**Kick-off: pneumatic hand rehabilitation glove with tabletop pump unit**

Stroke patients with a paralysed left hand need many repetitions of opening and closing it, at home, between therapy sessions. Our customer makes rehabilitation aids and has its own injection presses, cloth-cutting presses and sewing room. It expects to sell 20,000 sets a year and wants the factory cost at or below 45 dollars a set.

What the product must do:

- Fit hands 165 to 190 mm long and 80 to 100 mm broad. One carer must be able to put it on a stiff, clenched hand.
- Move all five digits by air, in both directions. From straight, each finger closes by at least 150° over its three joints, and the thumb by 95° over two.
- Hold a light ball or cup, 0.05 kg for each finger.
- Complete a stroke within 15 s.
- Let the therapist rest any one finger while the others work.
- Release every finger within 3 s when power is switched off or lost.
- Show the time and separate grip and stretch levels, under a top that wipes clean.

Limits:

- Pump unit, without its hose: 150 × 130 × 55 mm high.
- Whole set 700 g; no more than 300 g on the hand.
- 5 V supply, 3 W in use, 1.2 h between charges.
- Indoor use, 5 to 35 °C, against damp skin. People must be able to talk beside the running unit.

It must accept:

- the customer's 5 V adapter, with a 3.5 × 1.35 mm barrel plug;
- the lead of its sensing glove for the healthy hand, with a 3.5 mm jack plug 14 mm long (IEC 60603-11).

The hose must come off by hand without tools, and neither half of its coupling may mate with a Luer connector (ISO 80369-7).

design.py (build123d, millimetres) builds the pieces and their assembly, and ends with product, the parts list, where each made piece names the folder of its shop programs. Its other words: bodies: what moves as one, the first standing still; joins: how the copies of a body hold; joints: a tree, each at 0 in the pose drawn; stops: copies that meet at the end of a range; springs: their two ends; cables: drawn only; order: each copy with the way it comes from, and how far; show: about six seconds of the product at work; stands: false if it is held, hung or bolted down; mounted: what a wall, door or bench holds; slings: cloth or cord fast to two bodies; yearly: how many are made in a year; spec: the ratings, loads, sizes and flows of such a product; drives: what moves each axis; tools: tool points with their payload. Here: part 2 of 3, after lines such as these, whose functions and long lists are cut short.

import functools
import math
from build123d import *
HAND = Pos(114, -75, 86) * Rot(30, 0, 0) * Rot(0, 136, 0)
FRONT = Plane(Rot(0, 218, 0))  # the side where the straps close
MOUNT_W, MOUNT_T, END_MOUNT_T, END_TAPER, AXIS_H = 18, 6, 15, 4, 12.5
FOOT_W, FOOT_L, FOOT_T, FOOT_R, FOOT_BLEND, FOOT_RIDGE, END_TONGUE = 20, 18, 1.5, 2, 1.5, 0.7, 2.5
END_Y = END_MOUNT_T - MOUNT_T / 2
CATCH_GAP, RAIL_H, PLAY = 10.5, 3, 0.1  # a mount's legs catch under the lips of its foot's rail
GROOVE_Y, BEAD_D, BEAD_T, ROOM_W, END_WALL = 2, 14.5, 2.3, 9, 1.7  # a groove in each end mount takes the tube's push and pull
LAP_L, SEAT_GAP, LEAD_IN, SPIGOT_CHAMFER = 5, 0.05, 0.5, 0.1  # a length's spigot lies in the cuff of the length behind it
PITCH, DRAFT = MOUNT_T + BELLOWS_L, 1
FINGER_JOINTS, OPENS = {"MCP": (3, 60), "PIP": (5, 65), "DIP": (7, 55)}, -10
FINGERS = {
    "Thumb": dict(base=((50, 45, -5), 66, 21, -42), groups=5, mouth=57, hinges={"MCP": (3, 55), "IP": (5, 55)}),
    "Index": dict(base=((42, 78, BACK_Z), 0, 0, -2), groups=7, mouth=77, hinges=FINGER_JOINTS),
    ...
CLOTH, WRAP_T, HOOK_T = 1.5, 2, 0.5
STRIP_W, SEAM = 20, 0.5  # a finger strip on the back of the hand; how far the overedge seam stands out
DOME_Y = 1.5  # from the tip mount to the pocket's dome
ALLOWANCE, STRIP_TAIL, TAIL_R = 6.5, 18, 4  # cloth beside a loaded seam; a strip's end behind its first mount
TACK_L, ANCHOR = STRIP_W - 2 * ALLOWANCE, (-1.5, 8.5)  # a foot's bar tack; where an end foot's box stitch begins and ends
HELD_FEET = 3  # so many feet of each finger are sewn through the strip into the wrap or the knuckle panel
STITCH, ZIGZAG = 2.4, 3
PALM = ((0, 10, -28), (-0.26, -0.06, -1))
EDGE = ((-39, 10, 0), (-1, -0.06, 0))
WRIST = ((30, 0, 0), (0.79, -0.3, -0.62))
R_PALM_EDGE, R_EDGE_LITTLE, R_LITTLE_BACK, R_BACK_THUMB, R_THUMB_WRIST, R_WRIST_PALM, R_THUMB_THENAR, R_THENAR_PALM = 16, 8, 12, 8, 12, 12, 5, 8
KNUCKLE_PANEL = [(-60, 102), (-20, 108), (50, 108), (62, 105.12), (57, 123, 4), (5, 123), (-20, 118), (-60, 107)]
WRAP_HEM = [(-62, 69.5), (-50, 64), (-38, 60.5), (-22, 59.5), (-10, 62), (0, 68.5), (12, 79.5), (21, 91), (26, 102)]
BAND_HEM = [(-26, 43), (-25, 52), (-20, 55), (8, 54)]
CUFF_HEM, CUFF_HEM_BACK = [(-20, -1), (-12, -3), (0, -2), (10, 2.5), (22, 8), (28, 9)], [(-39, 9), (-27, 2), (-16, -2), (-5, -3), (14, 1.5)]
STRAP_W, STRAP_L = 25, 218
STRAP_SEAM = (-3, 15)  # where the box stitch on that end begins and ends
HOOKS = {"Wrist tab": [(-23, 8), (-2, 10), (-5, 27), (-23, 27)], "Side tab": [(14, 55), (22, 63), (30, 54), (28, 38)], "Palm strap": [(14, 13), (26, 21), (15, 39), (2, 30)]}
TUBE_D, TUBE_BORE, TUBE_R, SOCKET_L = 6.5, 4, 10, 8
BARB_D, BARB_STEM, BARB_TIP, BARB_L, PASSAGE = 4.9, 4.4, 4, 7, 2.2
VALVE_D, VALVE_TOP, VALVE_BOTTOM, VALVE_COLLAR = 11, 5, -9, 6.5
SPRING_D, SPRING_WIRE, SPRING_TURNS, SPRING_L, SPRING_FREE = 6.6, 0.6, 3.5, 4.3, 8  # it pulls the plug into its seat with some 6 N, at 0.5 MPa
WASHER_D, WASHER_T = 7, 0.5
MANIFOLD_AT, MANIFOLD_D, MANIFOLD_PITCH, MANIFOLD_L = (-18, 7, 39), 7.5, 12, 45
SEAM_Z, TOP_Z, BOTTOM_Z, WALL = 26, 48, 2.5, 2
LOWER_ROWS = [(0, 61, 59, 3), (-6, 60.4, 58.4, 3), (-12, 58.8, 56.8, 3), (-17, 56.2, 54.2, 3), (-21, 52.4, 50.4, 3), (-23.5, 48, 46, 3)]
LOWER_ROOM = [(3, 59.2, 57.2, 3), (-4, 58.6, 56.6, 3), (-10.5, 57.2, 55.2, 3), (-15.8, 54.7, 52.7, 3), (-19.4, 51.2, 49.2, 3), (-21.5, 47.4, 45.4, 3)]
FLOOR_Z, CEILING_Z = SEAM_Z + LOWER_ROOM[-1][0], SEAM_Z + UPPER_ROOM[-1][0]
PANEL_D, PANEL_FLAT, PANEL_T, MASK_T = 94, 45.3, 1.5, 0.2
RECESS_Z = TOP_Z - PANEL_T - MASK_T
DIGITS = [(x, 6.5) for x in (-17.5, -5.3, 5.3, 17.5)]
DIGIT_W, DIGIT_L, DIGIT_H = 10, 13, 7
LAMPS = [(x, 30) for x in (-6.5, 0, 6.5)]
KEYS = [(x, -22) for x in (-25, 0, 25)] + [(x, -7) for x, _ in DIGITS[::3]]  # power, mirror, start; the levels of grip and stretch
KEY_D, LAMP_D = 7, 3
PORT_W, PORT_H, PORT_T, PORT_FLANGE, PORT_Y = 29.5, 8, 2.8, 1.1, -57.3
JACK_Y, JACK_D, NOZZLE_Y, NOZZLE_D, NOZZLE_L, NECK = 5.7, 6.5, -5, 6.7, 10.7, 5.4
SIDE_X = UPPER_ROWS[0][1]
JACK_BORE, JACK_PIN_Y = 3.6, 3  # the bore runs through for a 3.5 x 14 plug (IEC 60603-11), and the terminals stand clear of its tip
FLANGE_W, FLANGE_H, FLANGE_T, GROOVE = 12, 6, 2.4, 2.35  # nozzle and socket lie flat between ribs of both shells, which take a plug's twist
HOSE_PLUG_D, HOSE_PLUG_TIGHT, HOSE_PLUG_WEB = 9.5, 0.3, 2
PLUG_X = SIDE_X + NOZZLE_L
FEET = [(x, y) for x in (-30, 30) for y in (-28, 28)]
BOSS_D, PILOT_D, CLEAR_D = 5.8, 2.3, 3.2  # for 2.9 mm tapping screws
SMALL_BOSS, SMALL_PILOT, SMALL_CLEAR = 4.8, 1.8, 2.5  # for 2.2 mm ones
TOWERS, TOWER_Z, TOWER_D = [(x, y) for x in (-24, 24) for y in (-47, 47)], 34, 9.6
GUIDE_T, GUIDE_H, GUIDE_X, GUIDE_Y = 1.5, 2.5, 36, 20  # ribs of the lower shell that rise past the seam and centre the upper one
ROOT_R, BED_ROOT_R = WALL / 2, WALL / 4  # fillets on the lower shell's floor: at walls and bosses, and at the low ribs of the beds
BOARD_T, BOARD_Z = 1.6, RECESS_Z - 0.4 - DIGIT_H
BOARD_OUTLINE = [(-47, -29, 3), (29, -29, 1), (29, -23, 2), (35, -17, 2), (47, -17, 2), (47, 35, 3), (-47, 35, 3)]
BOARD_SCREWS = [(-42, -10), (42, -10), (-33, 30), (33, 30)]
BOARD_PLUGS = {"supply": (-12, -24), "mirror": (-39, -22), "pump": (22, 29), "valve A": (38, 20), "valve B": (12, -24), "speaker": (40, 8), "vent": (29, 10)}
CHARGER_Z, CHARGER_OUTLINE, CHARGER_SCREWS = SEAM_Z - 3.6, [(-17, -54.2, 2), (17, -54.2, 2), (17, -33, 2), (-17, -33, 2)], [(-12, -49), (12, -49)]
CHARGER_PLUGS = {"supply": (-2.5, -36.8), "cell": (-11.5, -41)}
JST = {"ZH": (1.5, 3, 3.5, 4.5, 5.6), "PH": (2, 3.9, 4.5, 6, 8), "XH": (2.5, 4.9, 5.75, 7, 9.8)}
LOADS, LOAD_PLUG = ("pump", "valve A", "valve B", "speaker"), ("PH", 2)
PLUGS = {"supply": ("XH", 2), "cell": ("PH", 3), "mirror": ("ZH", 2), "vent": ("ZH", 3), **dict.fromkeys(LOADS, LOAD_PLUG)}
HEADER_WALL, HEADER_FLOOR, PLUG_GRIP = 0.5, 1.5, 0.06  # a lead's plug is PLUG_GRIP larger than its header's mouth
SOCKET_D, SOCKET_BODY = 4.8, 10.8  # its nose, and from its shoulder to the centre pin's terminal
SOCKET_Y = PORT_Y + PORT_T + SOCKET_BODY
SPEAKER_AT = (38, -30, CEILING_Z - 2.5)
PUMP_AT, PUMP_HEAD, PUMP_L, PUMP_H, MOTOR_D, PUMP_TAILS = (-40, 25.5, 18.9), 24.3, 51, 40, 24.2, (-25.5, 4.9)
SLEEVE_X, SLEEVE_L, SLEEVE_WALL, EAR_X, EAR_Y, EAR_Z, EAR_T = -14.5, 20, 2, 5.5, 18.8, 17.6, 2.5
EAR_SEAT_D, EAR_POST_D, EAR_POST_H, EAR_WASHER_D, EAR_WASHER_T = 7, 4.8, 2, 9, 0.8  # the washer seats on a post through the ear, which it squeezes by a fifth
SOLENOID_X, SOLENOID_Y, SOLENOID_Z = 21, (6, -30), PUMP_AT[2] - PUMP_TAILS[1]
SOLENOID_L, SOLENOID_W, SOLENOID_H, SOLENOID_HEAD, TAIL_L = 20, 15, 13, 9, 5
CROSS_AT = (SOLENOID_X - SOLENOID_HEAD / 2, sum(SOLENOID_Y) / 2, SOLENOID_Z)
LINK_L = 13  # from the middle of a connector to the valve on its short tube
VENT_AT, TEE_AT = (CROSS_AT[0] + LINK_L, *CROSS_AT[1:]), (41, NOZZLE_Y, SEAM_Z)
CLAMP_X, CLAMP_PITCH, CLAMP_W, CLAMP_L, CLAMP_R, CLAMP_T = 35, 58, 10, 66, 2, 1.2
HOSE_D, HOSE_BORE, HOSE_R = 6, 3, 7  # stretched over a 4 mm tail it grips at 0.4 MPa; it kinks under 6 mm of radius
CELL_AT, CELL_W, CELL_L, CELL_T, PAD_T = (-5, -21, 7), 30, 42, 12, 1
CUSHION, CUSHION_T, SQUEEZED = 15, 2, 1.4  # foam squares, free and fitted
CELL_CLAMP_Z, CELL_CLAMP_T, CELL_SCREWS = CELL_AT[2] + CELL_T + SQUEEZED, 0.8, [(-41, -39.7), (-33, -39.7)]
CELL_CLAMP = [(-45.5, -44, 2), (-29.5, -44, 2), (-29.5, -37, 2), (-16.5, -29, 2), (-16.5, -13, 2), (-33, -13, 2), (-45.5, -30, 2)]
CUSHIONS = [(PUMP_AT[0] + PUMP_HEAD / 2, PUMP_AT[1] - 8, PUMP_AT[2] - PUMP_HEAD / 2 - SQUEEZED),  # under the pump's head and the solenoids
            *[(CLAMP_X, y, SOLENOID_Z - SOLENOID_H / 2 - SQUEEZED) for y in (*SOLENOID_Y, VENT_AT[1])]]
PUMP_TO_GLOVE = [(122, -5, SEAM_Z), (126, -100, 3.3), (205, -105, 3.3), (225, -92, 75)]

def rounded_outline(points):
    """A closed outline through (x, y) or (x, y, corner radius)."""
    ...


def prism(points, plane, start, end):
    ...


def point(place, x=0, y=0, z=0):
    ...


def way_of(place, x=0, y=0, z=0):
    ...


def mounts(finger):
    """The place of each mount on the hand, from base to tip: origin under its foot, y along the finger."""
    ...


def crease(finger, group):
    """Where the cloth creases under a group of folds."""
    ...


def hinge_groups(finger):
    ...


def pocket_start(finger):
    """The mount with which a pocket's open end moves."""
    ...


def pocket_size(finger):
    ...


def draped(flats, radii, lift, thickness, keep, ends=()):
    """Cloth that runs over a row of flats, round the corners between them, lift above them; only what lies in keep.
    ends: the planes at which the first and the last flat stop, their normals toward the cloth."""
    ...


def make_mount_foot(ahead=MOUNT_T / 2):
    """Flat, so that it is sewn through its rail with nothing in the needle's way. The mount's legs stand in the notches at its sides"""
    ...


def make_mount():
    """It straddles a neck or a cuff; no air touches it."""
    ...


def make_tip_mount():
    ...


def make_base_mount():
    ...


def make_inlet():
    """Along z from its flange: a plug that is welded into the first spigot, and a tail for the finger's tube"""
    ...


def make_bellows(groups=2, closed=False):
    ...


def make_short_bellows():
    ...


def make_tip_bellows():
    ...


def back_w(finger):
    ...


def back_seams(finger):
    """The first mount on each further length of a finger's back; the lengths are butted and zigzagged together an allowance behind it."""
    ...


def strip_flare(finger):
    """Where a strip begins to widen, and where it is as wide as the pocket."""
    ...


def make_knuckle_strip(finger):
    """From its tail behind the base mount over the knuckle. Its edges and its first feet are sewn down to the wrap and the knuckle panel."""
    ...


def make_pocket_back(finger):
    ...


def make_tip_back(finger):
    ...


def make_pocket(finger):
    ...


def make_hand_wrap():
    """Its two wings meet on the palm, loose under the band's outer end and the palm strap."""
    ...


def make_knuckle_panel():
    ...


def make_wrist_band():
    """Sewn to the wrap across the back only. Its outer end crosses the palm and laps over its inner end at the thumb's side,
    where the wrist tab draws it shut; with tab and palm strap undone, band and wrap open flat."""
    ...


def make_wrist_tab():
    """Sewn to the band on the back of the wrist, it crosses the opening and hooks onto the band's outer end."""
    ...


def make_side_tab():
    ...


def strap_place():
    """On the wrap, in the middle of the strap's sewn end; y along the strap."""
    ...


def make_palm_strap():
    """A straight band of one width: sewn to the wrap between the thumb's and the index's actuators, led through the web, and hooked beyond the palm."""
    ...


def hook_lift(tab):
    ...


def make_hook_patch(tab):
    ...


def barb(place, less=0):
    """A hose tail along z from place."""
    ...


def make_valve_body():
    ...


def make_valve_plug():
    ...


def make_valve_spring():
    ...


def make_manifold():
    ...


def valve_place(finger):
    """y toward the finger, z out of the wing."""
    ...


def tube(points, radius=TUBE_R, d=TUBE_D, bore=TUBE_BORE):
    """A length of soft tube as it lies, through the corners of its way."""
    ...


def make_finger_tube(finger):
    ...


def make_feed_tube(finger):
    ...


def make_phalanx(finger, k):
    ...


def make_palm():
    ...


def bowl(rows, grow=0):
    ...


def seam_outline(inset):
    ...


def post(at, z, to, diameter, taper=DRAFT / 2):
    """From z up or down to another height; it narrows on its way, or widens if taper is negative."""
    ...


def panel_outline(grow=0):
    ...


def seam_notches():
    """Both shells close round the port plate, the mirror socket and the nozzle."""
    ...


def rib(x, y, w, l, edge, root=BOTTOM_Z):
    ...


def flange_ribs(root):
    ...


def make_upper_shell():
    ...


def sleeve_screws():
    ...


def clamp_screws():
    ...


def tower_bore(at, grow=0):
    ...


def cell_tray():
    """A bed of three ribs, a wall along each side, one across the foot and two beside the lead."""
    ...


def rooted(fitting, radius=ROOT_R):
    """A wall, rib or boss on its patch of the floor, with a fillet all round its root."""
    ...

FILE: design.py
@functools.cache
def make_lower_shell():
    clamp_z = SOLENOID_Z + SOLENOID_H / 2
    bosses = [(at, clamp_z) for at in clamp_screws()] + [(at, CHARGER_Z - BOARD_T) for at in CHARGER_SCREWS]
    with BuildPart() as fittings:
        add([rooted(post(at, TOWER_Z, BOTTOM_Z, TOWER_D, -0.6)) for at in TOWERS])
        add([rooted(post(at, top, BOTTOM_Z, BOSS_D, -0.6)) for at, top in bosses])
        add([rooted(post(at, CELL_CLAMP_Z, BOTTOM_Z, BOSS_D, -0.6)) for at in CELL_SCREWS])
        add([rooted(post(at, EAR_Z, BOTTOM_Z, EAR_SEAT_D, -0.6)) for at in sleeve_screws()])
        add([post(at, EAR_Z, EAR_Z + EAR_POST_H, EAR_POST_D, 0.6) for at in sleeve_screws()])
        add([rooted(wall) for wall in cell_tray()] + flange_ribs(BOTTOM_Z))
        add([rooted(rib(x + pitch, y, GUIDE_T, CUSHION, z), BED_ROOT_R) for x, y, z in CUSHIONS for pitch in (-5, 0, 5)])  # beds of pump and solenoids
        add([rib(side * GUIDE_X, end * 53, GUIDE_T, 7, SEAM_Z + GUIDE_H) for side in (-1, 1) for end in (-1, 1)])
        add([rib(side * 58.5, end * GUIDE_Y, 7, GUIDE_T, SEAM_Z + GUIDE_H) for side in (-1, 1) for end in (-1, 1)])
        add(bowl([(12, *LOWER_ROOM[0][1:])] + LOWER_ROOM, WALL / 2), mode=Mode.INTERSECT)
        extrude(seam_outline(-1) - seam_outline(WALL + 0.3), amount=GUIDE_H, dir=(0, 0, 1), mode=Mode.SUBTRACT)
    with BuildPart() as shell:
        add(bowl(LOWER_ROWS))
        add(bowl(LOWER_ROOM), mode=Mode.SUBTRACT)
        add(fittings.part)
        add([tower_bore(at) for at in TOWERS], mode=Mode.SUBTRACT)
        add([post(at, TOWER_Z, TOWER_Z - WALL, CLEAR_D) for at in TOWERS], mode=Mode.SUBTRACT)
        add([post(at, top, max(top - 14, FLOOR_Z + 1.5), PILOT_D + 0.1) for at, top in bosses], mode=Mode.SUBTRACT)
        add([post(at, EAR_Z + EAR_POST_H, FLOOR_Z + 1, PILOT_D + 0.1) for at in sleeve_screws()], mode=Mode.SUBTRACT)
        add([post(at, CELL_CLAMP_Z, CELL_CLAMP_Z - 11, PILOT_D + 0.1) for at in CELL_SCREWS], mode=Mode.SUBTRACT)
        add([post(at, BOTTOM_Z, BOTTOM_Z + 0.5, 10.4, 0.6) for at in FEET], mode=Mode.SUBTRACT)
        with BuildSketch(Plane.XY.offset(BOTTOM_Z - 1)):  # the pump breathes through these slots
            with Locations((6, -12)), GridLocations(0, 5, 1, 4):
                SlotOverall(14, 2)
        extrude(amount=WALL + 2, mode=Mode.SUBTRACT)
        add(seam_notches(), mode=Mode.SUBTRACT)
    return shell.part


def make_panel():
    with BuildPart() as panel:
        extrude(panel_outline(), amount=PANEL_T)
    return panel.part


def make_light_mask():
    with BuildPart() as mask:
        with BuildSketch():
            add(panel_outline())
            for first, last in ((0, 0), (1, 2), (3, 3)):  # a window each for grip, time and stretch
                with Locations(((DIGITS[first][0] + DIGITS[last][0]) / 2, DIGITS[0][1])):
                    RectangleRounded(DIGITS[last][0] - DIGITS[first][0] + DIGIT_W - 1, DIGIT_L - 0.4, 0.5, mode=Mode.SUBTRACT)
            with Locations(*LAMPS):
                Circle(LAMP_D / 2 - 0.2, mode=Mode.SUBTRACT)
        extrude(amount=MASK_T)
    return mask.part


def make_port_plate():
    """Its face at z = 0 looks out through the notch; its flange lies behind the wall, and the socket's nose passes through it."""
    with BuildPart() as plate:
        with BuildSketch():
            SlotOverall(PORT_W - 0.3, PORT_H - 0.3)
        extrude(amount=-PORT_T)
        with BuildSketch(Plane.XY.offset(-PORT_T)):
            SlotOverall(PORT_W + 3, PORT_H + 2.4)
        extrude(amount=PORT_FLANGE)
        Cylinder(SOCKET_D / 2 + 0.15, 2 * PORT_T, mode=Mode.SUBTRACT)
    return plate.part


def make_nozzle():
    """A hose nipple along z, the case's outer face at z = 0."""
    back = -GROOVE - FLANGE_T
    with BuildPart() as nozzle:
        with BuildSketch(Plane.XZ):
            Polygon((0, back + 0.3), (NECK / 2, back + 0.3), (NECK / 2, 0.05), (NOZZLE_D / 2, 0.05), (NOZZLE_D / 2, NOZZLE_L), (0, NOZZLE_L), align=None)
        revolve()
        fillet(nozzle.edges().sort_by(Axis.Z)[-1], 1.2)
        with BuildSketch(Plane.YZ):
            with Locations((0, back + FLANGE_T / 2)):
                Rectangle(FLANGE_W, FLANGE_T)
        extrude(amount=FLANGE_H / 2, both=True, taper=0.6)
        add(barb(Pos(0, 0, back) * Rot(180, 0, 0), less=0.7))
        add([post((0, 0), end, 0, PASSAGE + 0.1 * (end > 0)) for end in (back - BARB_L, NOZZLE_L)], mode=Mode.SUBTRACT)
    return nozzle.part


def make_hose_plug():
    """A soft sleeve along z: the nozzle goes in up to z = 0, and the hose is solvent-welded into the other end."""
    grip, socket, end = (NOZZLE_D - HOSE_PLUG_TIGHT) / 2, (TUBE_D + SEAT_GAP) / 2, HOSE_PLUG_WEB + SOCKET_L
    draft = SOCKET_L * math.tan(math.radians(0.6))
    with BuildPart() as plug:
        with BuildSketch(Plane.XZ):
            Polygon((HOSE_PLUG_D / 2, -SOCKET_L), (HOSE_PLUG_D / 2, end), (socket + LEAD_IN, end), (socket + draft, end - LEAD_IN), (socket, HOSE_PLUG_WEB),
                    (TUBE_BORE / 2, HOSE_PLUG_WEB), (TUBE_BORE / 2, 0), (grip - draft, 0), (grip, LEAD_IN - SOCKET_L), (grip + LEAD_IN, -SOCKET_L), align=None)
        revolve()
    return plug.part


def make_hose():
    start = Vector(PLUG_X + HOSE_PLUG_WEB, NOZZLE_Y, SEAM_Z)
    end = HAND * Pos(MANIFOLD_AT) * Pos(-MANIFOLD_L / 2, 0, 0)
    return tube([start, *PUMP_TO_GLOVE, point(end, x=-55), end.position], 24)


# ---------------------------------------------------------------- air in the pump unit

def tail(at, way, length=TAIL_L):
    """A 4 mm hose tail of a bought unit."""
    return Solid.make_cylinder(2, length + 1, Plane(Vector(at) - Vector(way), z_dir=way))


def drilling(at, way, length):
    return Solid.make_cylinder(1.1, length, Plane(at, z_dir=way))


def make_pump():
    """The motor along x from the head's far face."""
    half, (port_y, port_z) = PUMP_HEAD / 2, PUMP_TAILS
    with BuildPart() as pump:
        with Locations((0, half, 0)):
            Box(PUMP_HEAD, PUMP_H, PUMP_HEAD, align=(Align.MIN, Align.MAX, Align.CENTER))
        fillet(pump.edges().filter_by(Axis.Y), 1.5)
        with BuildSketch(Plane.YZ.offset(PUMP_HEAD)):
            Circle(MOTOR_D / 2)
        extrude(amount=PUMP_L - PUMP_HEAD)
        with BuildSketch(Plane.YZ.offset(PUMP_L)):
            Circle(3.2)
        extrude(amount=2)
        with Locations(*[(PUMP_L, side * 9, 0) for side in (-1, 1)]):
            Box(4, 2.6, 0.5, align=(Align.MIN, Align.CENTER, Align.CENTER))
        with Locations(*[Location((half + u, half - PUMP_H, v), (90, 0, 0)) for u in (-9.3, 9.3) for v in (-9.3, 9.3)]):
            Cylinder(2, 1)  # the head's screws
        for side in (-1, 1):
            add(tail((PUMP_HEAD, port_y, side * port_z), (1, 0, 0), 6.4))
            add(drilling((half, port_y, side * port_z), (1, 0, 0), 20), mode=Mode.SUBTRACT)
        add(drilling((half + 1.5, port_y, -port_z - 1.5), (0, 0, 1), 2 * port_z + 3), mode=Mode.SUBTRACT)
    return pump.part


def make_pump_sleeve():
    """Along x from its end, round the motor."""
    drop = EAR_Z - PUMP_AT[2]
    with BuildPart() as sleeve:
        with BuildSketch(Plane.YZ):
            Circle(MOTOR_D / 2 + SLEEVE_WALL)
        extrude(amount=SLEEVE_L)
        with BuildSketch(Plane.XY.offset(drop)):
            with Locations((EAR_X, 0)):
                SlotCenterToCenter(2 * EAR_Y, 2 * EAR_X, rotation=90)
                with Locations((0, -EAR_Y), (0, EAR_Y)):
                    Circle(EAR_POST_D / 2, mode=Mode.SUBTRACT)
        extrude(amount=EAR_T)
        with BuildSketch(Plane.YZ):
            Circle(MOTOR_D / 2 - 0.4)
        extrude(amount=SLEEVE_L, mode=Mode.SUBTRACT)
    return sleeve.part


def solenoid_frame():
    with BuildPart() as frame:
        Box(SOLENOID_L, SOLENOID_W, SOLENOID_H, align=(Align.MIN, Align.CENTER, Align.CENTER))
        with Locations((SOLENOID_L / 2, 0, 0)):
            Box(SOLENOID_L - 3, SOLENOID_W, SOLENOID_H - 2.4, mode=Mode.SUBTRACT)
            Cylinder(SOLENOID_H / 2 - 1, SOLENOID_L - 1, rotation=(0, 90, 0))  # the coil
    return frame.part


def make_vent_valve():
    """Along x from the front of its frame: the tail in front, the opening to the room behind."""
    with BuildPart() as valve:
        add([solenoid_frame(), tail((0, 0, 0), (-1, 0, 0))])
        add([drilling((3, 0, 0), (-1, 0, 0), 9), drilling((SOLENOID_L - 3, 0, 0), (1, 0, 0), 4)], mode=Mode.SUBTRACT)
    return valve.part


def make_solenoid_valve():
    """Along x from the front of its frame: the common port in front, the switched one to the side, the vent behind."""
    with BuildPart() as valve:
        add(solenoid_frame())
        with BuildSketch(Plane.YZ):
            Circle(5)
        extrude(amount=-SOLENOID_HEAD)
        add([tail((-SOLENOID_HEAD, 0, 0), (-1, 0, 0)), tail((-SOLENOID_HEAD / 2, -5, 0), (0, -1, 0)), tail((SOLENOID_L, 0, 0), (1, 0, 0), 3)])
        add([drilling((-2, 0, 0), (-1, 0, 0), 14), drilling((-SOLENOID_HEAD / 2, 1.5, 0), (0, -1, 0), 14), drilling((SOLENOID_L, 0, 0), (1, 0, 0), 4)], mode=Mode.SUBTRACT)
    return valve.part


def make_solenoid_clamp():
    with BuildPart() as clamp:
        with BuildSketch():
            RectangleRounded(CLAMP_W, CLAMP_L, CLAMP_R)
            with Locations((0, -CLAMP_PITCH / 2), (0, CLAMP_PITCH / 2)):
                Circle(CLEAR_D / 2, mode=Mode.SUBTRACT)
        extrude(amount=CLAMP_T)
    return clamp.part


CROSS_WAYS, TEE_WAYS = [(0, 1, 0), (0, -1, 0), (1, 0, 0), (0, 0, 1)], [(1, 0, 0), (0, -1, 0), (-1, 0, 0)]


def connector(ways):
    with BuildPart() as body:
        Box(6, 6, 6)
        fillet(body.edges(), 0.8)
        add([tail(Vector(way) * 3, way, 4.5) for way in ways])
        Box(3, 3, 3, mode=Mode.SUBTRACT)
        add([drilling(way, way, 8) for way in ways], mode=Mode.SUBTRACT)
    return body.part


def make_cross():
    return connector(CROSS_WAYS)


def make_tee():
    return connector(TEE_WAYS)


def make_relief_valve():
    with BuildPart() as valve:
        with BuildSketch(Plane.YZ):
            Circle(3.5)
        extrude(amount=13)
        chamfer(valve.edges().filter_by(GeomType.CIRCLE), 0.5)
        add(tail((0, 0, 0), (-1, 0, 0)))
        add([drilling((3, 0, 0), (-1, 0, 0), 9), drilling((10, 0, 0), (1, 0, 0), 4)], mode=Mode.SUBTRACT)
    return valve.part


def make_short_tube():
    return tube([(0, 0, 3.1), (0, 0, LINK_L - 0.1)], d=HOSE_D, bore=HOSE_BORE)


def make_pump_tube(k):
    """From the pump's outlet to the first solenoid valve, or from its inlet to the second."""
    start = Vector(PUMP_AT) + (PUMP_HEAD + 0.2, PUMP_TAILS[0], PUMP_TAILS[1] * (1 - 2 * k))
    end = Vector(SOLENOID_X - SOLENOID_HEAD - 0.2, SOLENOID_Y[k], SOLENOID_Z)
    return tube([start, start + ((13.5, 16)[k], 0, 0), end - ((8, 11.3)[k], 0, 0), end], HOSE_R, HOSE_D, HOSE_BORE)


def make_nozzle_tube():
    x, y, z = CROSS_AT
    return tube([(x, y, z + 3.2), (x, y, SEAM_Z + 3), Vector(TEE_AT) - (12, 0, 0), Vector(TEE_AT) - (3.2, 0, 0)], HOSE_R, HOSE_D, HOSE_BORE)


# ---------------------------------------------------------------- electrics

def pierced(outline, screws, hole, thickness):
    with BuildPart() as plate:
        with BuildSketch():
            add(rounded_outline(outline))
            with Locations(*screws):
                Circle(hole / 2, mode=Mode.SUBTRACT)
        extrude(amount=thickness)
    return plate.part


def make_control_board():
    return pierced(BOARD_OUTLINE, BOARD_SCREWS, SMALL_CLEAR, BOARD_T)


def make_charger_board():
    return pierced(CHARGER_OUTLINE, CHARGER_SCREWS, CLEAR_D, BOARD_T)


def segments():
    """Seven strokes that lean, and a point."""
    lean = math.tan(math.radians(9))
    with BuildSketch() as strokes:
        for x, y, upright in [(0, y, False) for y in (-4.6, 0, 4.6)] + [(x, y, True) for x in (-2.5, 2.5) for y in (-2.3, 2.3)]:
            with Locations((x + y * lean - 0.3, y)):
                SlotOverall(3.8, 0.9, rotation=81 * upright)
        with Locations((3.6, -4.6)):
            Circle(0.6)
    return strokes.sketch


def make_digit_segments():
    with BuildPart() as light:
        with BuildSketch():
            Rectangle(DIGIT_W - 1.2, DIGIT_L - 1.2)
        extrude(amount=1)
        extrude(segments(), amount=DIGIT_H)
    return light.part


def make_digit_case():
    with BuildPart() as case:
        Box(DIGIT_W, DIGIT_L, DIGIT_H, align=(Align.CENTER, Align.CENTER, Align.MIN))
        add(make_digit_segments(), mode=Mode.SUBTRACT)
    return case.part


def make_lamp():
    with BuildPart() as lamp:
        Cylinder(LAMP_D / 2, 5.3, align=(Align.CENTER, Align.CENTER, Align.MIN))
        fillet(lamp.edges().sort_by(Axis.Z)[-1], LAMP_D / 2 - 0.05)
        Cylinder(1.9, 1, align=(Align.CENTER, Align.CENTER, Align.MIN))
    return lamp.part


def make_touch_spring():
    with BuildPart() as spring:
        with BuildSketch():
            Circle(KEY_D / 2)
            Circle(KEY_D / 2 - 0.4, mode=Mode.SUBTRACT)
        extrude(amount=RECESS_Z - BOARD_Z)
    return spring.part


def header_size(series, ways):
    pitch, ends, width, height, _ = JST[series]
    return pitch * (ways - 1) + ends, width, height


def make_header(series, ways):
    """A JST top-entry header, with a slot for its plug's key."""
    length, width, height = header_size(series, ways)
    with BuildPart() as header:
        Box(length, width, height, align=(Align.CENTER, Align.CENTER, Align.MIN))
        with Locations((0, 0, HEADER_FLOOR)):
            Box(length - 2 * HEADER_WALL, width - 2 * HEADER_WALL, height, align=(Align.CENTER, Align.CENTER, Align.MIN), mode=Mode.SUBTRACT)
            Box(1.2, width, height, align=(Align.CENTER, Align.MIN, Align.MIN), mode=Mode.SUBTRACT)
    return header.part


def make_lead_plug(series, ways):
    (length, width, _), top, less = header_size(series, ways), JST[series][-1], 2 * HEADER_WALL - PLUG_GRIP
    with BuildPart() as plug:
        with Locations((0, 0, HEADER_FLOOR)):
            Box(length - less, width - less, top - HEADER_FLOOR, align=(Align.CENTER, Align.CENTER, Align.MIN))
            Box(1, (width - PLAY) / 2, top - HEADER_FLOOR, align=(Align.CENTER, Align.MIN, Align.MIN))  # the key
        with Locations((0, 0, top)):
            Box(length - PLAY, width - PLAY, 1, align=(Align.CENTER, Align.CENTER, Align.MAX))
    return plug.part


def make_mirror_socket():
    """For a 3.5 mm jack plug; along z, the case's outer face at z = 0."""
    with BuildPart() as socket:
        with BuildSketch(Plane.XZ):
            Polygon((0, -GROOVE), (NECK / 2, -GROOVE), (NECK / 2, 0.05), (JACK_D / 2, 0.05), (JACK_D / 2, 1.7), (JACK_D / 2 - 0.4, 2.1), (0, 2.1), align=None)
        revolve()
        with BuildSketch(Plane.XY.offset(-12)):
            Rectangle(FLANGE_H, FLANGE_W)
        extrude(amount=12 - GROOVE)
        Hole(JACK_BORE / 2)
        with Locations((0, -JACK_PIN_Y, -13), (0, JACK_PIN_Y, -13)):
            Box(2, 0.4, 2)
    return socket.part


def make_dc_socket():
    """For a 3.5 x 1.35 plug, which enters from -y; the centre pin's terminal at the origin."""
    with BuildPart() as socket:
        with Locations((0, -SOCKET_BODY, 0)):
            Box(6.4, 2.5, 6.5, align=(Align.CENTER, Align.MIN, Align.MIN))
            Box(6.4, 11.5, 3.6, align=(Align.CENTER, Align.MIN, Align.MIN))
        shoulder = Plane((0, -SOCKET_BODY, SEAM_Z - CHARGER_Z), x_dir=(1, 0, 0), z_dir=(0, 1, 0))
        with BuildSketch(shoulder):
            Circle(2.6)
        extrude(amount=11.5)
        with BuildSketch(shoulder):
            Circle(SOCKET_D / 2)
        extrude(amount=-PORT_T)
        with BuildSketch(shoulder.offset(-PORT_T)):
            Circle(1.95)
            Circle(0.65, mode=Mode.SUBTRACT)
        extrude(amount=8.5, mode=Mode.SUBTRACT)
    return socket.part


def make_speaker():
    """Its gasket's face at z = 0."""
    with BuildPart() as speaker:
        with BuildSketch(Plane.XZ):
            Polygon((0, -0.6), (3.6, -1.2), (7.6, -0.3), (8.4, -0.3), (8.4, 0), (10, 0), (10, -1), (8.1, -1), (7.7, -2.5), (5, -2.5), (5, -4), (0, -4), align=None)
        revolve()
        with Locations((0, 6.2, -2.8)):
            Box(3.8, 1.7, 0.6)  # terminals
    return speaker.part


def make_cell():
    """123040: along y from its far end, the protection board under tape at +y."""
    with BuildPart() as cell:
        Box(CELL_W, CELL_L - 4, CELL_T, align=(Align.CENTER, Align.MIN, Align.MIN))
        fillet(cell.edges().filter_by(Axis.Y), 2.4)
        with Locations((0, CELL_L - 2, CELL_T / 2)):
            Box(27, 4, 6)
    return cell.part


def make_cell_pad(thickness=PAD_T):
    with BuildPart() as pad:
        with BuildSketch():
            RectangleRounded(30, 24, 2)
        extrude(amount=thickness)
    return pad.part


def make_cushion():
    with BuildPart() as cushion:
        Box(CUSHION, CUSHION, CUSHION_T, align=(Align.CENTER, Align.CENTER, Align.MIN))
    return cushion.part


def make_cell_clamp():
    return pierced(CELL_CLAMP, CELL_SCREWS, CLEAR_D, CELL_CLAMP_T)


# ---------------------------------------------------------------- standard parts

def make_screw(d=2.9, length=9.5):
    """A pan-head tapping screw."""
    head, high = 1.9 * d, 0.83 * d
    with BuildPart() as screw:
        with BuildSketch(Plane.XZ):
            Polygon((0, -length), (0.1 * d, -length), (d / 2, 0.8 * d - length), (d / 2, 0), (head / 2, 0), (head / 2, 0.58 * high), (0.33 * head, high), (0, high), align=None)
        revolve()
        with BuildSketch(Plane.XY.offset(high)):
            Rectangle(d, 0.22 * d)
            Rectangle(0.22 * d, d)
        extrude(amount=-0.5 * high, mode=Mode.SUBTRACT)
    return screw.part


def make_washer(bore, diameter, thickness):
    with BuildPart() as washer:
        with BuildSketch():
            Circle(diameter / 2)
            Circle(bore / 2, mode=Mode.SUBTRACT)
        extrude(amount=thickness)
    return washer.part

def make_foot():
    with BuildPart() as foot:
        Cone(4.2, 5, 3, align=(Align.CENTER, Align.CENTER, Align.MAX))
    return foot.part


# ---------------------------------------------------------------- places

def on(finger, k):
    return HAND * mounts(finger)[k]


def lengths(finger):
    """The mounts between which each length of a finger's bellows lies."""
    ends = [0, *(group - 1 for group in hinge_groups(finger)), FINGERS[finger]["groups"]]
    return list(zip(ends, ends[1:]))


def length_kind(finger, first, last):
    return "Tip bellows" if last == FINGERS[finger]["groups"] else "Short bellows" if last == first + 1 else "Bellows"


LENGTHS = {kind: [(f, first) for f in FINGERS for first, last in lengths(f) if length_kind(f, first, last) == kind] for kind in ("Bellows", "Short bellows", "Tip bellows")}
FIRST_ROOT, BACKWARD = Pos(0, MOUNT_T / 2, AXIS_H), Rot(0, 0, 180)
ALIKE = ("Index", "Middle", "Ring")  # these fingers share their cloth
VALVES = [HAND * valve_place(f) for f in FINGERS]
HEADERS = {name: Pos(*at, BOARD_Z - BOARD_T) * Rot(180, 0, 0) for name, at in BOARD_PLUGS.items()}
CHARGER_HEADERS = {name: Pos(*at, CHARGER_Z) for name, at in CHARGER_PLUGS.items()}
SCREWS = ([Pos(*at, TOWER_Z - WALL) * Rot(180, 0, 0) for at in TOWERS] + [Pos(*at, EAR_Z + EAR_POST_H + EAR_WASHER_T) for at in sleeve_screws()]
          + [Pos(*at, SOLENOID_Z + SOLENOID_H / 2 + CLAMP_T) for at in clamp_screws()] + [Pos(*at, CHARGER_Z) for at in CHARGER_SCREWS]
          + [Pos(*at, CELL_CLAMP_Z + CELL_CLAMP_T) for at in CELL_SCREWS])

if __name__ == "__main__":
    mount, tip_mount, base_mount = make_mount(), make_tip_mount(), make_base_mount()
    mount_foot, end_foot, inlet = make_mount_foot(), make_mount_foot(END_Y), make_inlet()
    bellows, tip_bellows, ear_washer = make_bellows(), make_tip_bellows(), make_washer(CLEAR_D, EAR_WASHER_D, EAR_WASHER_T)
    strip, pocket_back, pocket, tip_back = make_knuckle_strip("Middle"), make_pocket_back("Middle"), make_pocket("Middle"), make_tip_back("Middle")
    valve_body, valve_plug, valve_spring, valve_washer = make_valve_body(), make_valve_plug(), make_valve_spring(), make_washer(2.4, WASHER_D, WASHER_T)
    solenoid, short_tube, header, lead_plug = make_solenoid_valve(), make_short_tube(), make_header(*LOAD_PLUG), make_lead_plug(*LOAD_PLUG)
    supply_header, supply_plug = make_header(*PLUGS["supply"]), make_lead_plug(*PLUGS["supply"])
    digit_case, digit_segments, lamp, touch_spring = make_digit_case(), make_digit_segments(), make_lamp(), make_touch_spring()
    case_screw, small_screw, foot, cushion = make_screw(2.9, 9.5), make_screw(2.2, 6.5), make_foot(), make_cushion()
    assembly = Compound(children=[
        Pos() * make_lower_shell(),  # Lower shell-1
        Pos() * make_upper_shell(),  # Upper shell-1
        Pos(0, 0, RECESS_Z) * make_light_mask(),  # Light mask-1
        Pos(0, 0, RECESS_Z + MASK_T) * make_panel(),  # Panel-1
        Pos(0, PORT_Y, SEAM_Z) * Rot(90, 0, 0) * make_port_plate(),  # Port plate-1
        Pos(SIDE_X, NOZZLE_Y, SEAM_Z) * Rot(0, 90, 0) * make_nozzle(),  # Nozzle-1
        Pos(-SIDE_X, JACK_Y, SEAM_Z) * Rot(0, -90, 0) * make_mirror_socket(),  # Mirror socket-1
        *[place * case_screw for place in SCREWS],  # Case screw
        *[Pos(*at, BOARD_Z - BOARD_T) * Rot(180, 0, 0) * small_screw for at in BOARD_SCREWS],  # Board screw
        *[Pos(*at, BOTTOM_Z + 0.5) * foot for at in FEET],  # Foot
        Pos(PUMP_AT) * make_pump(),  # Pump-1
        Pos(SLEEVE_X, *PUMP_AT[1:]) * make_pump_sleeve(),  # Pump sleeve-1
        *[Pos(*at, EAR_Z + EAR_POST_H) * ear_washer for at in sleeve_screws()],  # Ear washer
        Pos(SOLENOID_X, SOLENOID_Y[0], SOLENOID_Z) * solenoid,  # Solenoid valve-1
        Pos(SOLENOID_X, SOLENOID_Y[1], SOLENOID_Z) * Rot(180, 0, 0) * solenoid,  # Release valve-1
        Pos(CLAMP_X, CROSS_AT[1], SOLENOID_Z + SOLENOID_H / 2) * make_solenoid_clamp(),  # Solenoid clamp-1
        Pos(CROSS_AT) * make_cross(),  # Cross-1
        Pos(VENT_AT) * make_vent_valve(),  # Vent valve-1
        Pos(TEE_AT) * make_tee(),  # Tee-1
        Pos(TEE_AT) * Rot(0, 0, -90) * Pos(LINK_L, 0, 0) * make_relief_valve(),  # Relief valve-1
        *[Plane(at, z_dir=way).location * short_tube for at, ways in ((CROSS_AT, CROSS_WAYS), (TEE_AT, TEE_WAYS)) for way in ways[:-1]],  # Short tube
        Pos() * make_pump_tube(0),  # Outlet tube-1
        Pos() * make_pump_tube(1),  # Inlet tube-1
        Pos() * make_nozzle_tube(),  # Nozzle tube-1
        Pos(0, 0, BOARD_Z - BOARD_T) * make_control_board(),  # Control board-1
        Pos(0, 0, CHARGER_Z - BOARD_T) * make_charger_board(),  # Charger board-1
        *[Pos(*at, BOARD_Z) * digit_case for at in DIGITS],  # Digit
        *[Pos(*at, BOARD_Z) * digit_segments for at in DIGITS],  # Digit segments
        *[Pos(*at, BOARD_Z) * lamp for at in LAMPS[:2]],  # White LED
        Pos(*LAMPS[2], BOARD_Z) * lamp,  # Green LED-1
        *[Pos(*at, BOARD_Z) * touch_spring for at in KEYS],  # Touch spring
        *[HEADERS[name] * header for name in LOADS],  # Header
        *[board["supply"] * supply_header for board in (HEADERS, CHARGER_HEADERS)],  # Supply header
        HEADERS["mirror"] * make_header(*PLUGS["mirror"]),  # Mirror header-1
        HEADERS["vent"] * make_header(*PLUGS["vent"]),  # Vent header-1
        CHARGER_HEADERS["cell"] * make_header(*PLUGS["cell"]),  # Cell header-1
        *[HEADERS[name] * lead_plug for name in LOADS],  # Lead plug
        *[board["supply"] * supply_plug for board in (HEADERS, CHARGER_HEADERS)],  # Supply lead plug
        HEADERS["mirror"] * make_lead_plug(*PLUGS["mirror"]),  # Mirror lead plug-1
        HEADERS["vent"] * make_lead_plug(*PLUGS["vent"]),  # Vent lead plug-1
        CHARGER_HEADERS["cell"] * make_lead_plug(*PLUGS["cell"]),  # Cell plug-1
        Pos(0, SOCKET_Y, CHARGER_Z) * make_dc_socket(),  # DC socket-1
        Pos(SPEAKER_AT) * make_speaker(),  # Speaker-1
        Pos(CELL_AT) * Rot(0, 0, 90) * make_cell(),  # Cell-1
        Pos(CELL_AT) * Pos(-19, 0, -PAD_T) * make_cell_pad(),  # Cell pad-1
        Pos(0, 0, CELL_CLAMP_Z) * make_cell_clamp(),  # Cell clamp-1
        Pos(CELL_AT) * Pos(-26, -3, CELL_T + SQUEEZED - CUSHION_T) * make_cell_pad(CUSHION_T),  # Cell cushion-1
        *[Pos(at) * cushion for at in CUSHIONS],  # Cushion
        Pos(PLUG_X, NOZZLE_Y, SEAM_Z) * Rot(0, 90, 0) * make_hose_plug(),  # Hose plug-1
        Pos() * make_hose(),  # Hose-1
        HAND * Pos(MANIFOLD_AT) * make_manifold(),  # Manifold-1
        *[place * valve_body for place in VALVES],  # Valve body
        *[place * valve_plug for place in VALVES],  # Valve plug
        *[place * Pos(0, 0, VALVE_BOTTOM) * valve_spring for place in VALVES],  # Valve spring
        *[place * Pos(0, 0, VALVE_BOTTOM - WASHER_T) * valve_washer for place in VALVES],  # Valve washer
        *[place * Pos(0, 0, VALVE_BOTTOM - WASHER_T) * Rot(180, 0, 0) * small_screw for place in VALVES],  # Valve screw
        HAND * make_finger_tube("Thumb"),  # Thumb tube-1
        HAND * make_feed_tube("Thumb"),  # Thumb feed tube-1
        HAND * make_finger_tube("Index"),  # Index tube-1
        HAND * make_feed_tube("Index"),  # Index feed tube-1
        HAND * make_finger_tube("Middle"),  # Middle tube-1
        HAND * make_feed_tube("Middle"),  # Middle feed tube-1
        HAND * make_finger_tube("Ring"),  # Ring tube-1
        HAND * make_feed_tube("Ring"),  # Ring feed tube-1
        HAND * make_finger_tube("Little"),  # Little tube-1
        HAND * make_feed_tube("Little"),  # Little feed tube-1
        *[HAND * place * mount for f in FINGERS for place in mounts(f)[1:-1]],  # Mount
        *[on(f, 0) * BACKWARD * base_mount for f in FINGERS],  # Base mount
        *[on(f, -1) * tip_mount for f in FINGERS],  # Tip mount
        *[HAND * place * mount_foot for f in FINGERS for place in mounts(f)[1:-1]],  # Mount foot
        *[place * end_foot for f in FINGERS for place in (on(f, 0) * BACKWARD, on(f, -1))],  # End foot
        *[on(f, k) * FIRST_ROOT * bellows for f, k in LENGTHS["Bellows"]],  # Bellows
        *[on(f, k) * FIRST_ROOT * make_short_bellows() for f, k in LENGTHS["Short bellows"]],  # Short bellows
        *[on(f, k) * FIRST_ROOT * tip_bellows for f, k in LENGTHS["Tip bellows"]],  # Tip bellows
        *[on(f, 0) * Pos(0, -GROOVE_Y, AXIS_H) * Rot(90, 0, 0) * inlet for f in FINGERS],  # Inlet
        on("Thumb", 0) * make_knuckle_strip("Thumb"),  # Thumb strip-1
        *[on(f, 0) * strip for f in ALIKE],  # Finger strip
        on("Little", 0) * make_knuckle_strip("Little"),  # Little strip-1
        *[on(f, -4) * pocket_back for f in ALIKE],  # Finger pocket back
        on("Little", -3) * make_pocket_back("Little"),  # Little pocket back-1
        *[on(f, -1) * tip_back for f in list(FINGERS)[:4]],  # Tip back
        on("Little", -1) * make_tip_back("Little"),  # Little tip back-1
        on("Thumb", -1) * make_pocket("Thumb"),  # Thumb pocket-1
        *[on(f, -1) * pocket for f in ALIKE],  # Finger pocket
        on("Little", -1) * make_pocket("Little"),  # Little pocket-1
        HAND * make_hand_wrap(),  # Hand wrap-1
        HAND * make_knuckle_panel(),  # Knuckle panel-1
        HAND * make_wrist_band(),  # Wrist band-1
        HAND * make_wrist_tab(),  # Wrist tab-1
        HAND * make_side_tab(),  # Side tab-1
        HAND * make_palm_strap(),  # Palm strap-1
        HAND * make_hook_patch("Wrist tab"),  # Wrist tab hooks-1
        HAND * make_hook_patch("Side tab"),  # Side tab hooks-1
        HAND * make_hook_patch("Palm strap"),  # Palm strap hooks-1
        HAND * make_palm(),  # Wearer palm-1
        HAND * make_phalanx("Thumb", 0),  # Wearer thumb 1-1
        HAND * make_phalanx("Thumb", 1),  # Wearer thumb 2-1
        HAND * make_phalanx("Index", 0),  # Wearer index 1-1
        HAND * make_phalanx("Index", 1),  # Wearer index 2-1
        HAND * make_phalanx("Index", 2),  # Wearer index 3-1
        HAND * make_phalanx("Middle", 0),  # Wearer middle 1-1
        HAND * make_phalanx("Middle", 1),  # Wearer middle 2-1
        HAND * make_phalanx("Middle", 2),  # Wearer middle 3-1
        HAND * make_phalanx("Ring", 0),  # Wearer ring 1-1
        HAND * make_phalanx("Ring", 1),  # Wearer ring 2-1
        HAND * make_phalanx("Ring", 2),  # Wearer ring 3-1
        HAND * make_phalanx("Little", 0),  # Wearer little 1-1
        HAND * make_phalanx("Little", 1),  # Wearer little 2-1
        HAND * make_phalanx("Little", 2),  # Wearer little 3-1
    ])


# ---------------------------------------------------------------- the product

def xyz(v):
    return [round(c, 3) for c in v]


def number(finger):
    return list(FINGERS).index(finger) + 1


def mount_name(finger, k):
    if k in (0, FINGERS[finger]["groups"]):
        return f"{'Tip' if k else 'Base'} mount-{number(finger)}"
    return f"Mount-{sum(FINGERS[f]['groups'] - 1 for f in list(FINGERS)[:number(finger) - 1]) + k}"


def foot_name(finger, k):
    return f"End foot-{2 * number(finger) - (k == 0)}" if k in (0, FINGERS[finger]["groups"]) else mount_name(finger, k).replace("-", " foot-")


def bellows_name(finger, first, last):
    kind = length_kind(finger, first, last)
    return f"{kind}-{LENGTHS[kind].index((finger, first)) + 1}"


def cloth_name(finger, what):
    if what == "tip back" and finger != "Little":
        return f"Tip back-{number(finger)}"
    return f"Finger {what}-{ALIKE.index(finger) + 1}" if finger in ALIKE else f"{finger} {what}-1"


def link(finger, k):
    """The body that carries mount k."""
    passed = sum(group <= k for group in hinge_groups(finger))
    return f"{finger.lower()} link {passed}" if passed else "frame"


def copies(name, count, first=1):
    return [f"{name}-{k}" for k in range(first, first + count)]


def put(names, way, travel=30):
    return {"put": names if isinstance(names, list) else [names], "from": xyz(Vector(way).normalized()), "travel": travel}


def laid(name, how="threaded"):
    return {"put": [name], "in_place": how}


UP, DOWN = (0, 0, 1), (0, 0, -1)
# N m that a group gives about its crease at the relief valve's 0.1 MPa, less what its own folds take: at half stroke and straight.
RATED, PEAK = 0.21, 0.24
bodies, joins, joints, drives, slings, stops, springs, flows, finger_steps, bellows_steps, air_steps = {"frame": []}, [], [], [], [], [], [], [], [], [], []
for finger, sizes in FINGERS.items():
    last, n, small = sizes["groups"], number(finger), finger.lower()
    tip, pocket_name, backs = on(finger, -1), cloth_name(finger, "pocket"), [cloth_name(finger, what) for what in ("strip", "pocket back", "tip back") if (finger, what) != ("Thumb", "pocket back")]
    arches, feet = ([name(finger, k) for k in range(last + 1)] for name in (mount_name, foot_name))
    chain, inlet_name, out = [bellows_name(finger, *ends) for ends in lengths(finger)], f"Inlet-{n}", way_of(tip, z=1)
    for k in range(last + 1):
        bodies.setdefault(link(finger, k), []).extend([arches[k], feet[k]])
        joins += [[arches[k], feet[k], "snap"], [arches[k], chain[sum(end < k for _, end in lengths(finger))], "snap"]]
    joins += [[a, b, "weld"] for a, b in zip(chain, [inlet_name, *chain])] + [[arches[0], inlet_name, "snap"]]
    ends = [0, *back_seams(finger), last + 1]
    for j, (name, (group, closes)) in enumerate(sizes["hinges"].items()):
        place, pair = HAND * crease(finger, group), [link(finger, group - 1), link(finger, group)]
        joints.append({"name": f"{small} {name}", "type": "hinge", "on": pair[0], "moves": pair[1], "at": xyz(place.position), "axis": xyz(way_of(place, x=-1)),
                       "range": [OPENS, closes], "flexes": chain[j + 1]})
        drives.append({"joint": f"{small} {name}", "by": [arches[group - 1], chain[j + 1]], "rated": RATED, "peak": PEAK, "speed": 13})
        slings.append([backs[j], *pair])
        joins += [[name, backs[j], "sew"] for name in feet[ends[j]:ends[j + 1]]]
        bodies[pair[1]] += [chain[j + 1], backs[j], f"Wearer {small} {j + 1}-1"]
    slings.append([pocket_name, link(finger, pocket_start(finger)), link(finger, last)])
    bodies[link(finger, pocket_start(finger))].append(pocket_name)
    joins += [[pocket_name, cloth, "sew"] for cloth in backs[-2:]] + [[a, b, "sew"] for a, b in zip(backs, backs[1:])]
    joins += [[backs[0], "Hand wrap-1", "sew"]] + [[backs[0], "Knuckle panel-1", "sew"]] * (finger != "Thumb")
    # The outer feet are sewn on while the cloth is flat, then the pocket's rim; the first feet are sewn through strip and wrap together
    steps = [{"put": [backs[0]]}, *[put(back, way_of(tip, y=1), 10) for back in backs[1:]], put(feet[HELD_FEET:], out, 10), put(pocket_name, -out, 10)]
    finger_steps = [{"group": small, "steps": steps}, put(f"@{small}", out, 110), put(feet[:HELD_FEET], out, 10)] + finger_steps
    # The lengths are stacked on a mandrel, on which hot jaws weld all laps in one stroke; the inlet is welded in last. The tube is tested for leaks,
    # takes its mounts, and is pressed onto the feet of the sewn glove, from which it can be levered off again
    steps = [{"put": [chain[0]]}, *[put(name, way_of(tip, y=1), 10) for name in chain[1:]], put(inlet_name, way_of(tip, y=-1), 10), put(arches, out, 30)]
    bellows_steps += [{"group": f"{small} actuator", "steps": steps}, put(f"@{small} actuator", out, 40)]

    valve, body, plug = VALVES[n - 1], f"Valve body-{n}", f"Valve plug-{n}"
    bodies[f"{small} valve plug"] = [plug, f"Valve washer-{n}", f"Valve screw-{n}"]
    joints.append({"name": f"{small} valve", "type": "hinge", "on": "frame", "moves": f"{small} valve plug", "at": xyz(valve.position), "axis": xyz(way_of(valve, z=1)),
                   "range": [0, 90], "holds_by": [plug, body]})
    springs.append({"copy": f"Valve spring-{n}", "from": ["frame", xyz(point(valve, z=VALVE_BOTTOM + SPRING_L))], "to": [f"{small} valve plug", xyz(point(valve, z=VALVE_BOTTOM))]})
    stops += [{"joint": f"{small} valve", "at": at, "between": [plug, body]} for at in (0, 90)]
    joins += [[f"{finger} tube-1", inlet_name, "press"], [f"{finger} tube-1", body, "press"], [f"{finger} feed tube-1", body, "press"], [f"{finger} feed tube-1", "Manifold-1", "press"]]
    air_steps += [put(f"{finger} tube-1", way_of(on(finger, 0), y=-1), 11),
                  {"group": f"{small} valve", "steps": [{"put": [body]}, put(plug, way_of(valve, z=1), 20),
                                                        *[put(f"Valve {what}-{n}", way_of(valve, z=-1), 12) for what in ("spring", "washer", "screw")]]},
                  put(f"@{small} valve", way_of(valve, y=-1), 8), put(f"{finger} feed tube-1", way_of(valve, y=-1), 8)]
    flows.append({"of": "air", "bar": 1, "in": [SIDE_X - 8, NOZZLE_Y, SEAM_Z], "out": xyz(point(tip, z=AXIS_H)), "open": {f"{small} valve": 0}, "shut": {f"{small} valve": 90}, "bore": 2})


def lead(core, sides=(-1, 1)):
    """Cores side by side, each through the (place, direction) that core gives for its side."""
    colours = ("red", "black") if len(sides) == 2 else ("red", "white", "black")
    return [{"d": 1, "finish": f"{colour} plastic", "through": [["frame", xyz(at), xyz(Vector(way).normalized())] for at, way in core(side)]} for colour, side in zip(colours, sides)]


def into(name, side, way=-1, board=HEADERS):
    """Where a core meets its lead's plug, side half pitches from the middle."""
    pitch, *_, top = JST[PLUGS[name][0]]
    return point(board[name], side * pitch / 2, 0, top), way_of(board[name], z=way)


# Supply rails: 5 V, 0.25 A from the DC socket, through a resettable fuse, a clamp diode and a series diode, to the charger of the protected cell (3.7 V, 1.5 Ah).
# The cell's rail runs through a 1.1 A fuse and the supply lead to the control board (0.9 A at most). There the power key's own latch switches it,
# so that key cuts every drive whatever the controller does. Behind it a MOSFET with a flyback diode switches each of the pump (0.45 A),
# the solenoid valve A and the release valve B (0.12 A each) and the speaker; each has a lead and a plug of its own.
# The vent valve's coil (0.05 A) hangs straight on the switched rail, with a flyback diode, a lead and a plug.
# The mirror socket's lead and the other four keys end on inputs of the controller.
# Air: at rest A joins the pump's outlet to the room, and B joins the glove to the pump's inlet. The pump closes the hand with both coils on and opens it
# with both off; B alone holds the grip. The vent valve is normally open: without power it lets both pressure and suction go within two seconds.
# The relief valve keeps the glove to 100 kPa.
# Each lead from the lower shell to the control board lies in a loop, so that it is plugged in with the upper shell lifted.
cables = [
    *lead(lambda s: [into("supply", s, 1, CHARGER_HEADERS), ((3 + s, -31, 35.5), (0.3, 1, -0.3)), ((5 + s, -14, 27), (0, 1, -0.3)), ((-4, -8 + s, 23.5), (-1, 0, 0)),
                     ((-11.5, -16, 22 + s), (-0.1, -1, 0)), into("supply", s)]),
    *lead(lambda s: [((CELL_AT[0] - CELL_L, CELL_AT[1] + s, 15), (-1, 0, 0)), ((-51.5, CELL_AT[1] + s, 20), UP), ((-26, -37 + s, 34 + s / 2), (1, -0.3, 0.2)), into("cell", s, board=CHARGER_HEADERS)], (-2, 0, 2)),
    *lead(lambda s: [((PUMP_AT[0] + PUMP_L + 4, PUMP_AT[1] - 9 * s, PUMP_AT[2]), (1, 0, 0)), ((36, 26 - s, 18), (1, 0, 0)), ((45 + s, 33, 18), (0, 1, 0)),
                     ((34, 39 + s, 18), (-1, 0, 0)), ((24, 34, 21.5 + s), (-0.4, -1, 0.4)), into("pump", s)]),
    *lead(lambda s: [((SOLENOID_X + 4 + s, SOLENOID_Y[0] + 5.5, SOLENOID_Z), (0, 1, 0)), ((22 + s, 27, 11), (0, 1, 0)), ((32, 35 - s, 11), (1, 0, 0)),
                     ((45 - s, 26, 12), (0.2, -1, 0.2)), ((43 - s, 20, 20), (-0.6, -0.2, 1)), into("valve A", -s)]),
    *lead(lambda s: [((SOLENOID_X + 4 + s, SOLENOID_Y[1] - 5.5, SOLENOID_Z), (0, -1, 0)), ((25 + s, -40, 19), UP), ((28 + s, -31, 24), (0.4, 1, 0)),
                     ((25, -19 + s, 24), (-1, 0, 0)), ((15, -21 + s, 22.5), (-1, -0.5, 0)), into("valve B", s)]),
    *lead(lambda s: [((SPEAKER_AT[0] + s, SPEAKER_AT[1] + 6.2, SPEAKER_AT[2] - 3.1), DOWN), ((36 + s, -10, 33), (0, 1, 0)), ((37 + s, 1, 29), (0.2, 0.6, -1)),
                     ((39 + s, 5, 24.5), (0.2, 1, 0)), into("speaker", s)]),
    *lead(lambda s: [((VENT_AT[0] + 16 + s, VENT_AT[1] + 5.5, SOLENOID_Z), (0, 1, 0)), ((50 + s, 8, 15), (0.1, 1, 0.2)), ((48, 16 + s, 22), (-0.6, 0, 1)),
                     ((36, 12.5 + s, 24), (-1, -0.3, 0)), into("vent", 2 * s)]),
    *lead(lambda s: [((14 - SIDE_X, JACK_Y + JACK_PIN_Y * s, SEAM_Z), (1, 0, 0)), ((-42.5 + 0.6 * s, -3, SEAM_Z - 1 + s), (0, -1, 0)), ((-32, -9 + s, 25), (1, -0.1, 0)),
                     ((-20 + s, -16, 25), (0, -1, 0)), ((-31, -23 - s, 24), (-1, 0, 0)), into("mirror", s)]),
]


def thread(points, colour):
    return {"d": 0.4, "finish": f"{colour} thread", "through": [[body, xyz(at), xyz(way)] for body, at, way in points]}


def overedge(finger):
    """The zigzag seam round a pocket's rim, and on along the edges of the finger's back, which it holds down on the knuckle panel and the wrap."""
    (width, depth), last, (narrow, full) = pocket_size(finger), FINGERS[finger]["groups"], strip_flare(finger)
    side = []
    for k in range(last + 1):
        start, end = 0.6 - PITCH / 2 if k else TAIL_R - STRIP_TAIL, PITCH / 2 - 0.6 if k < last else DOME_Y + depth - width / 2
        count = 2 * round((end - start) / STITCH)
        for y in (start + (end - start) * (j + 0.5) / count for j in range(count)):
            share = min(max((k * PITCH + y - narrow) / (full - narrow), 0), 1)
            side.append((k, (STRIP_W + (back_w(finger) - STRIP_W) * share) / 2 - SEAM, y))
    turns = 2 * round(math.pi * width / 2 / STITCH)
    rim = [(k, Pos(x, y, 0)) for k, x, y in side]
    rim += [(last, Pos(0, DOME_Y + depth - width / 2, 0) * Rot(0, 0, 180 * (j + 0.5) / turns) * Pos(width / 2, 0, 0)) for j in range(turns)]
    rim += [(k, Pos(-x, y, 0) * BACKWARD) for k, x, y in side[::-1]]
    low = lambda k, place: (0.5, 0, -3.2) if k * PITCH + place.position.Y > FINGERS[finger]["mouth"] else (SEAM + 0.3, 0, 0.2 - CLOTH)
    return thread([(link(finger, k), point(on(finger, k) * place, *((SEAM + 0.3, 0, 0), low(k, place))[j % 2]), way_of(on(finger, k) * place, y=1)) for j, (k, place) in enumerate(rim)], "#7f9ad8")


def row(body, a, b):
    return thread([(body, at, (b - a).normalized()) for at in (a, b)], "black")


def sewn_box(body, place, width, ends):
    corners = [point(place, side * width / 2, ends[end], 0.2) for side, end in ((-1, 0), (1, 0), (1, 1), (-1, 1))]
    return [row(body, a, b) for a, b in zip(corners, corners[1:] + corners[:1])]


def foot_seams(finger):
    """A box stitch through each end foot's rail, and a bar tack across each middle foot and across the tongue of the base mount's foot."""
    last, top = FINGERS[finger]["groups"], Pos(0, 0, RAIL_H)
    tacks = [(0, ALLOWANCE, FOOT_T)] + [(k, 0, RAIL_H) for k in range(1, last)]
    return (sewn_box("frame", on(finger, 0) * BACKWARD * top, TACK_L, ANCHOR) + sewn_box(link(finger, last), on(finger, last) * top, TACK_L, ANCHOR)
            + [row(link(finger, k), *(point(on(finger, k), side * TACK_L / 2, y, z + 0.2) for side in (-1, 1))) for k, y, z in tacks])


def box_stitch(tab):
    """The seams that hold a hook patch."""
    face = draped([EDGE, PALM, WRIST], (R_PALM_EDGE, R_WRIST_PALM), hook_lift(tab), HOOK_T + CLOTH + 0.2, prism([(-30, 0), (35, 0), (35, 70), (-30, 70)], FRONT, 0, 80))
    corners, seams = [Vector(p) for p in HOOKS[tab]], []
    for a, b in zip(corners, corners[1:] + corners[:1]):
        spots = [point(HAND, *face.find_intersection_points(Axis(FRONT.offset(90).from_local_coords(a + (b - a) * j / 4), -FRONT.z_dir))[0][0]) for j in range(5)]
        seams.append(thread([("frame", at, (spots[min(j + 1, 4)] - spots[max(j - 1, 0)]).normalized()) for j, at in enumerate(spots)], "black"))
    return seams


def zigzag(corners, view, cloths, colour):
    """A zigzag seam along a line in the plane of a view, on the cloth that faces that way."""
    spots = []
    for a, b in zip(map(Vector, corners), map(Vector, corners[1:])):
        count, way = 2 * round((b - a).length / ZIGZAG), (b - a).normalized()
        for j in range(count):
            needle = Axis(view.offset(90).from_local_coords(a + (b - a) * j / count + way.cross(Vector(UP)) * ZIGZAG * (j % 2 - 0.5)), -view.z_dir)
            at, out = max((hit for cloth in cloths for hit in cloth.find_intersection_points(needle)), key=lambda hit: hit[0].dot(view.z_dir))
            spots.append(("frame", point(HAND, *(at + out * 0.15)), way_of(HAND, *view.z_dir.cross(way_of(view.location, *way)).cross(out).normalized())))
    return thread(spots, colour)


cables += [zigzag(WRAP_HEM, FRONT, [make_hand_wrap()], "#38383c"), zigzag([(-42, 104.7), *KNUCKLE_PANEL[1:3], (60, 105.6)], Plane.XY, [make_hand_wrap(), make_knuckle_panel()], "#7f9ad8")]
cables += [zigzag(corners, view, [make_wrist_band()], "#38383c") for corners, view in ((BAND_HEM, FRONT), (CUFF_HEM, FRONT), (CUFF_HEM_BACK, Plane.XY))]
cables += [overedge(finger) for finger in FINGERS] + [seam for tab in HOOKS for seam in box_stitch(tab)]
cables += [seam for finger in FINGERS for seam in foot_seams(finger)] + sewn_box("frame", HAND * strap_place() * Pos(0, 0, CLOTH), STRAP_W - 2 * ALLOWANCE, STRAP_SEAM)


def pose(*shares):
    """Each finger's joints, from the thumb on, at a share of their range: 0 is open, 1 closed."""
    return {joint["name"]: round(joint["range"][0] + share * (joint["range"][1] - joint["range"][0]))
            for finger, share in zip(FINGERS, shares) for joint in joints if "flexes" in joint and joint["name"].startswith(finger.lower())}


def made(material, finish, *names, **more):
    return {name: {"folder": name.lower().replace(" ", "_"), "material": material, "finish": finish, **more} for name in names}


def bought(what, material, finish, grams=None, **more):
    return {"bought": what, "material": material, "finish": finish, **({"grams": grams} if grams else {}), **more}


CLOTH_KINDS = sorted({cloth_name(f, what)[:-2] for f in FINGERS for what in ("strip", "pocket back", "tip back", "pocket")} - {"Thumb pocket back"})
PHALANGES = [f"Wearer {f.lower()} {k + 1}" for f in FINGERS for k in range(len(hinge_groups(f)))]
DIGIT = "LED digit 0.39 in, white, common cathode, 2.9 V 5 mA"
# Each board's headers, and the plug in each
CONTROL_PAIRS = {"Supply header-1": "Supply lead plug-1", "Mirror header-1": "Mirror lead plug-1", "Vent header-1": "Vent lead plug-1",
                 **dict(zip(copies("Header", len(LOADS)), copies("Lead plug", len(LOADS))))}
CHARGER_PAIRS = {"Supply header-2": "Supply lead plug-2", "Cell header-1": "Cell plug-1"}

product = {
    "name": "Pneumatic hand rehabilitation glove",
    "yearly": 20000,
    "pieces": {
        **made("ABS", "#ffa214 plastic", "Upper shell"),
        **made("ABS", "#2b2b2d plastic", "Lower shell"),
        **made("acetal (POM)", "#2b2b2d plastic", "Nozzle"),
        **made("PP", "#1c1c1e plastic", "Manifold", "Valve body"),
        **made("ABS", "#c8c8c8 plastic", "Port plate"),
        **made("acrylic", "#505050 clear", "Panel"),
        **made("PET", "#141414 plastic", "Light mask"),
        **made("acetal (POM)", "white plastic", "Valve plug"),
        **made("rubber EPDM", "black rubber", "Pump sleeve"),
        **made("galvanised steel DX51D", "zinc steel", "Solenoid clamp", "Cell clamp"),
        **made("FR4", "black", "Control board", "Charger board"),
        **made("PP", "#2260e6 plastic", "Mount", "Base mount", "Tip mount"),

        **made("TPU", "#2260e6 plastic", "Mount foot", "End foot"),
        **made("TPU", "#1c1c1e plastic", *LENGTHS, flexible=True),
        **made("TPU", "#1c1c1e plastic", "Inlet"),
        **made("TPU", "#1c1c1e plastic", "Hose plug", flexible=True),
        **made("fabric", "#2e55c4 fabric", *CLOTH_KINDS, "Knuckle panel", "Wrist tab", "Side tab", "Palm strap"),
        **made("fabric", "#1b1b1f fabric", "Hand wrap", "Wrist band"),
        **{f"{tab} hooks": bought("hook tape 25 mm, cut to shape", "fabric", "black fabric") for tab in HOOKS},
        **{f"{f} {what}": bought("soft PVC tube 4 x 6.5, cut to length", "soft PVC", "#18181a plastic", flexible=True, tube=TUBE_D) for f in FINGERS for what in ("tube", "feed tube")},
        "Hose": bought("soft PVC tube 4 x 6.5, cut to length", "soft PVC", "#18181a plastic", flexible=True, tube=TUBE_D),
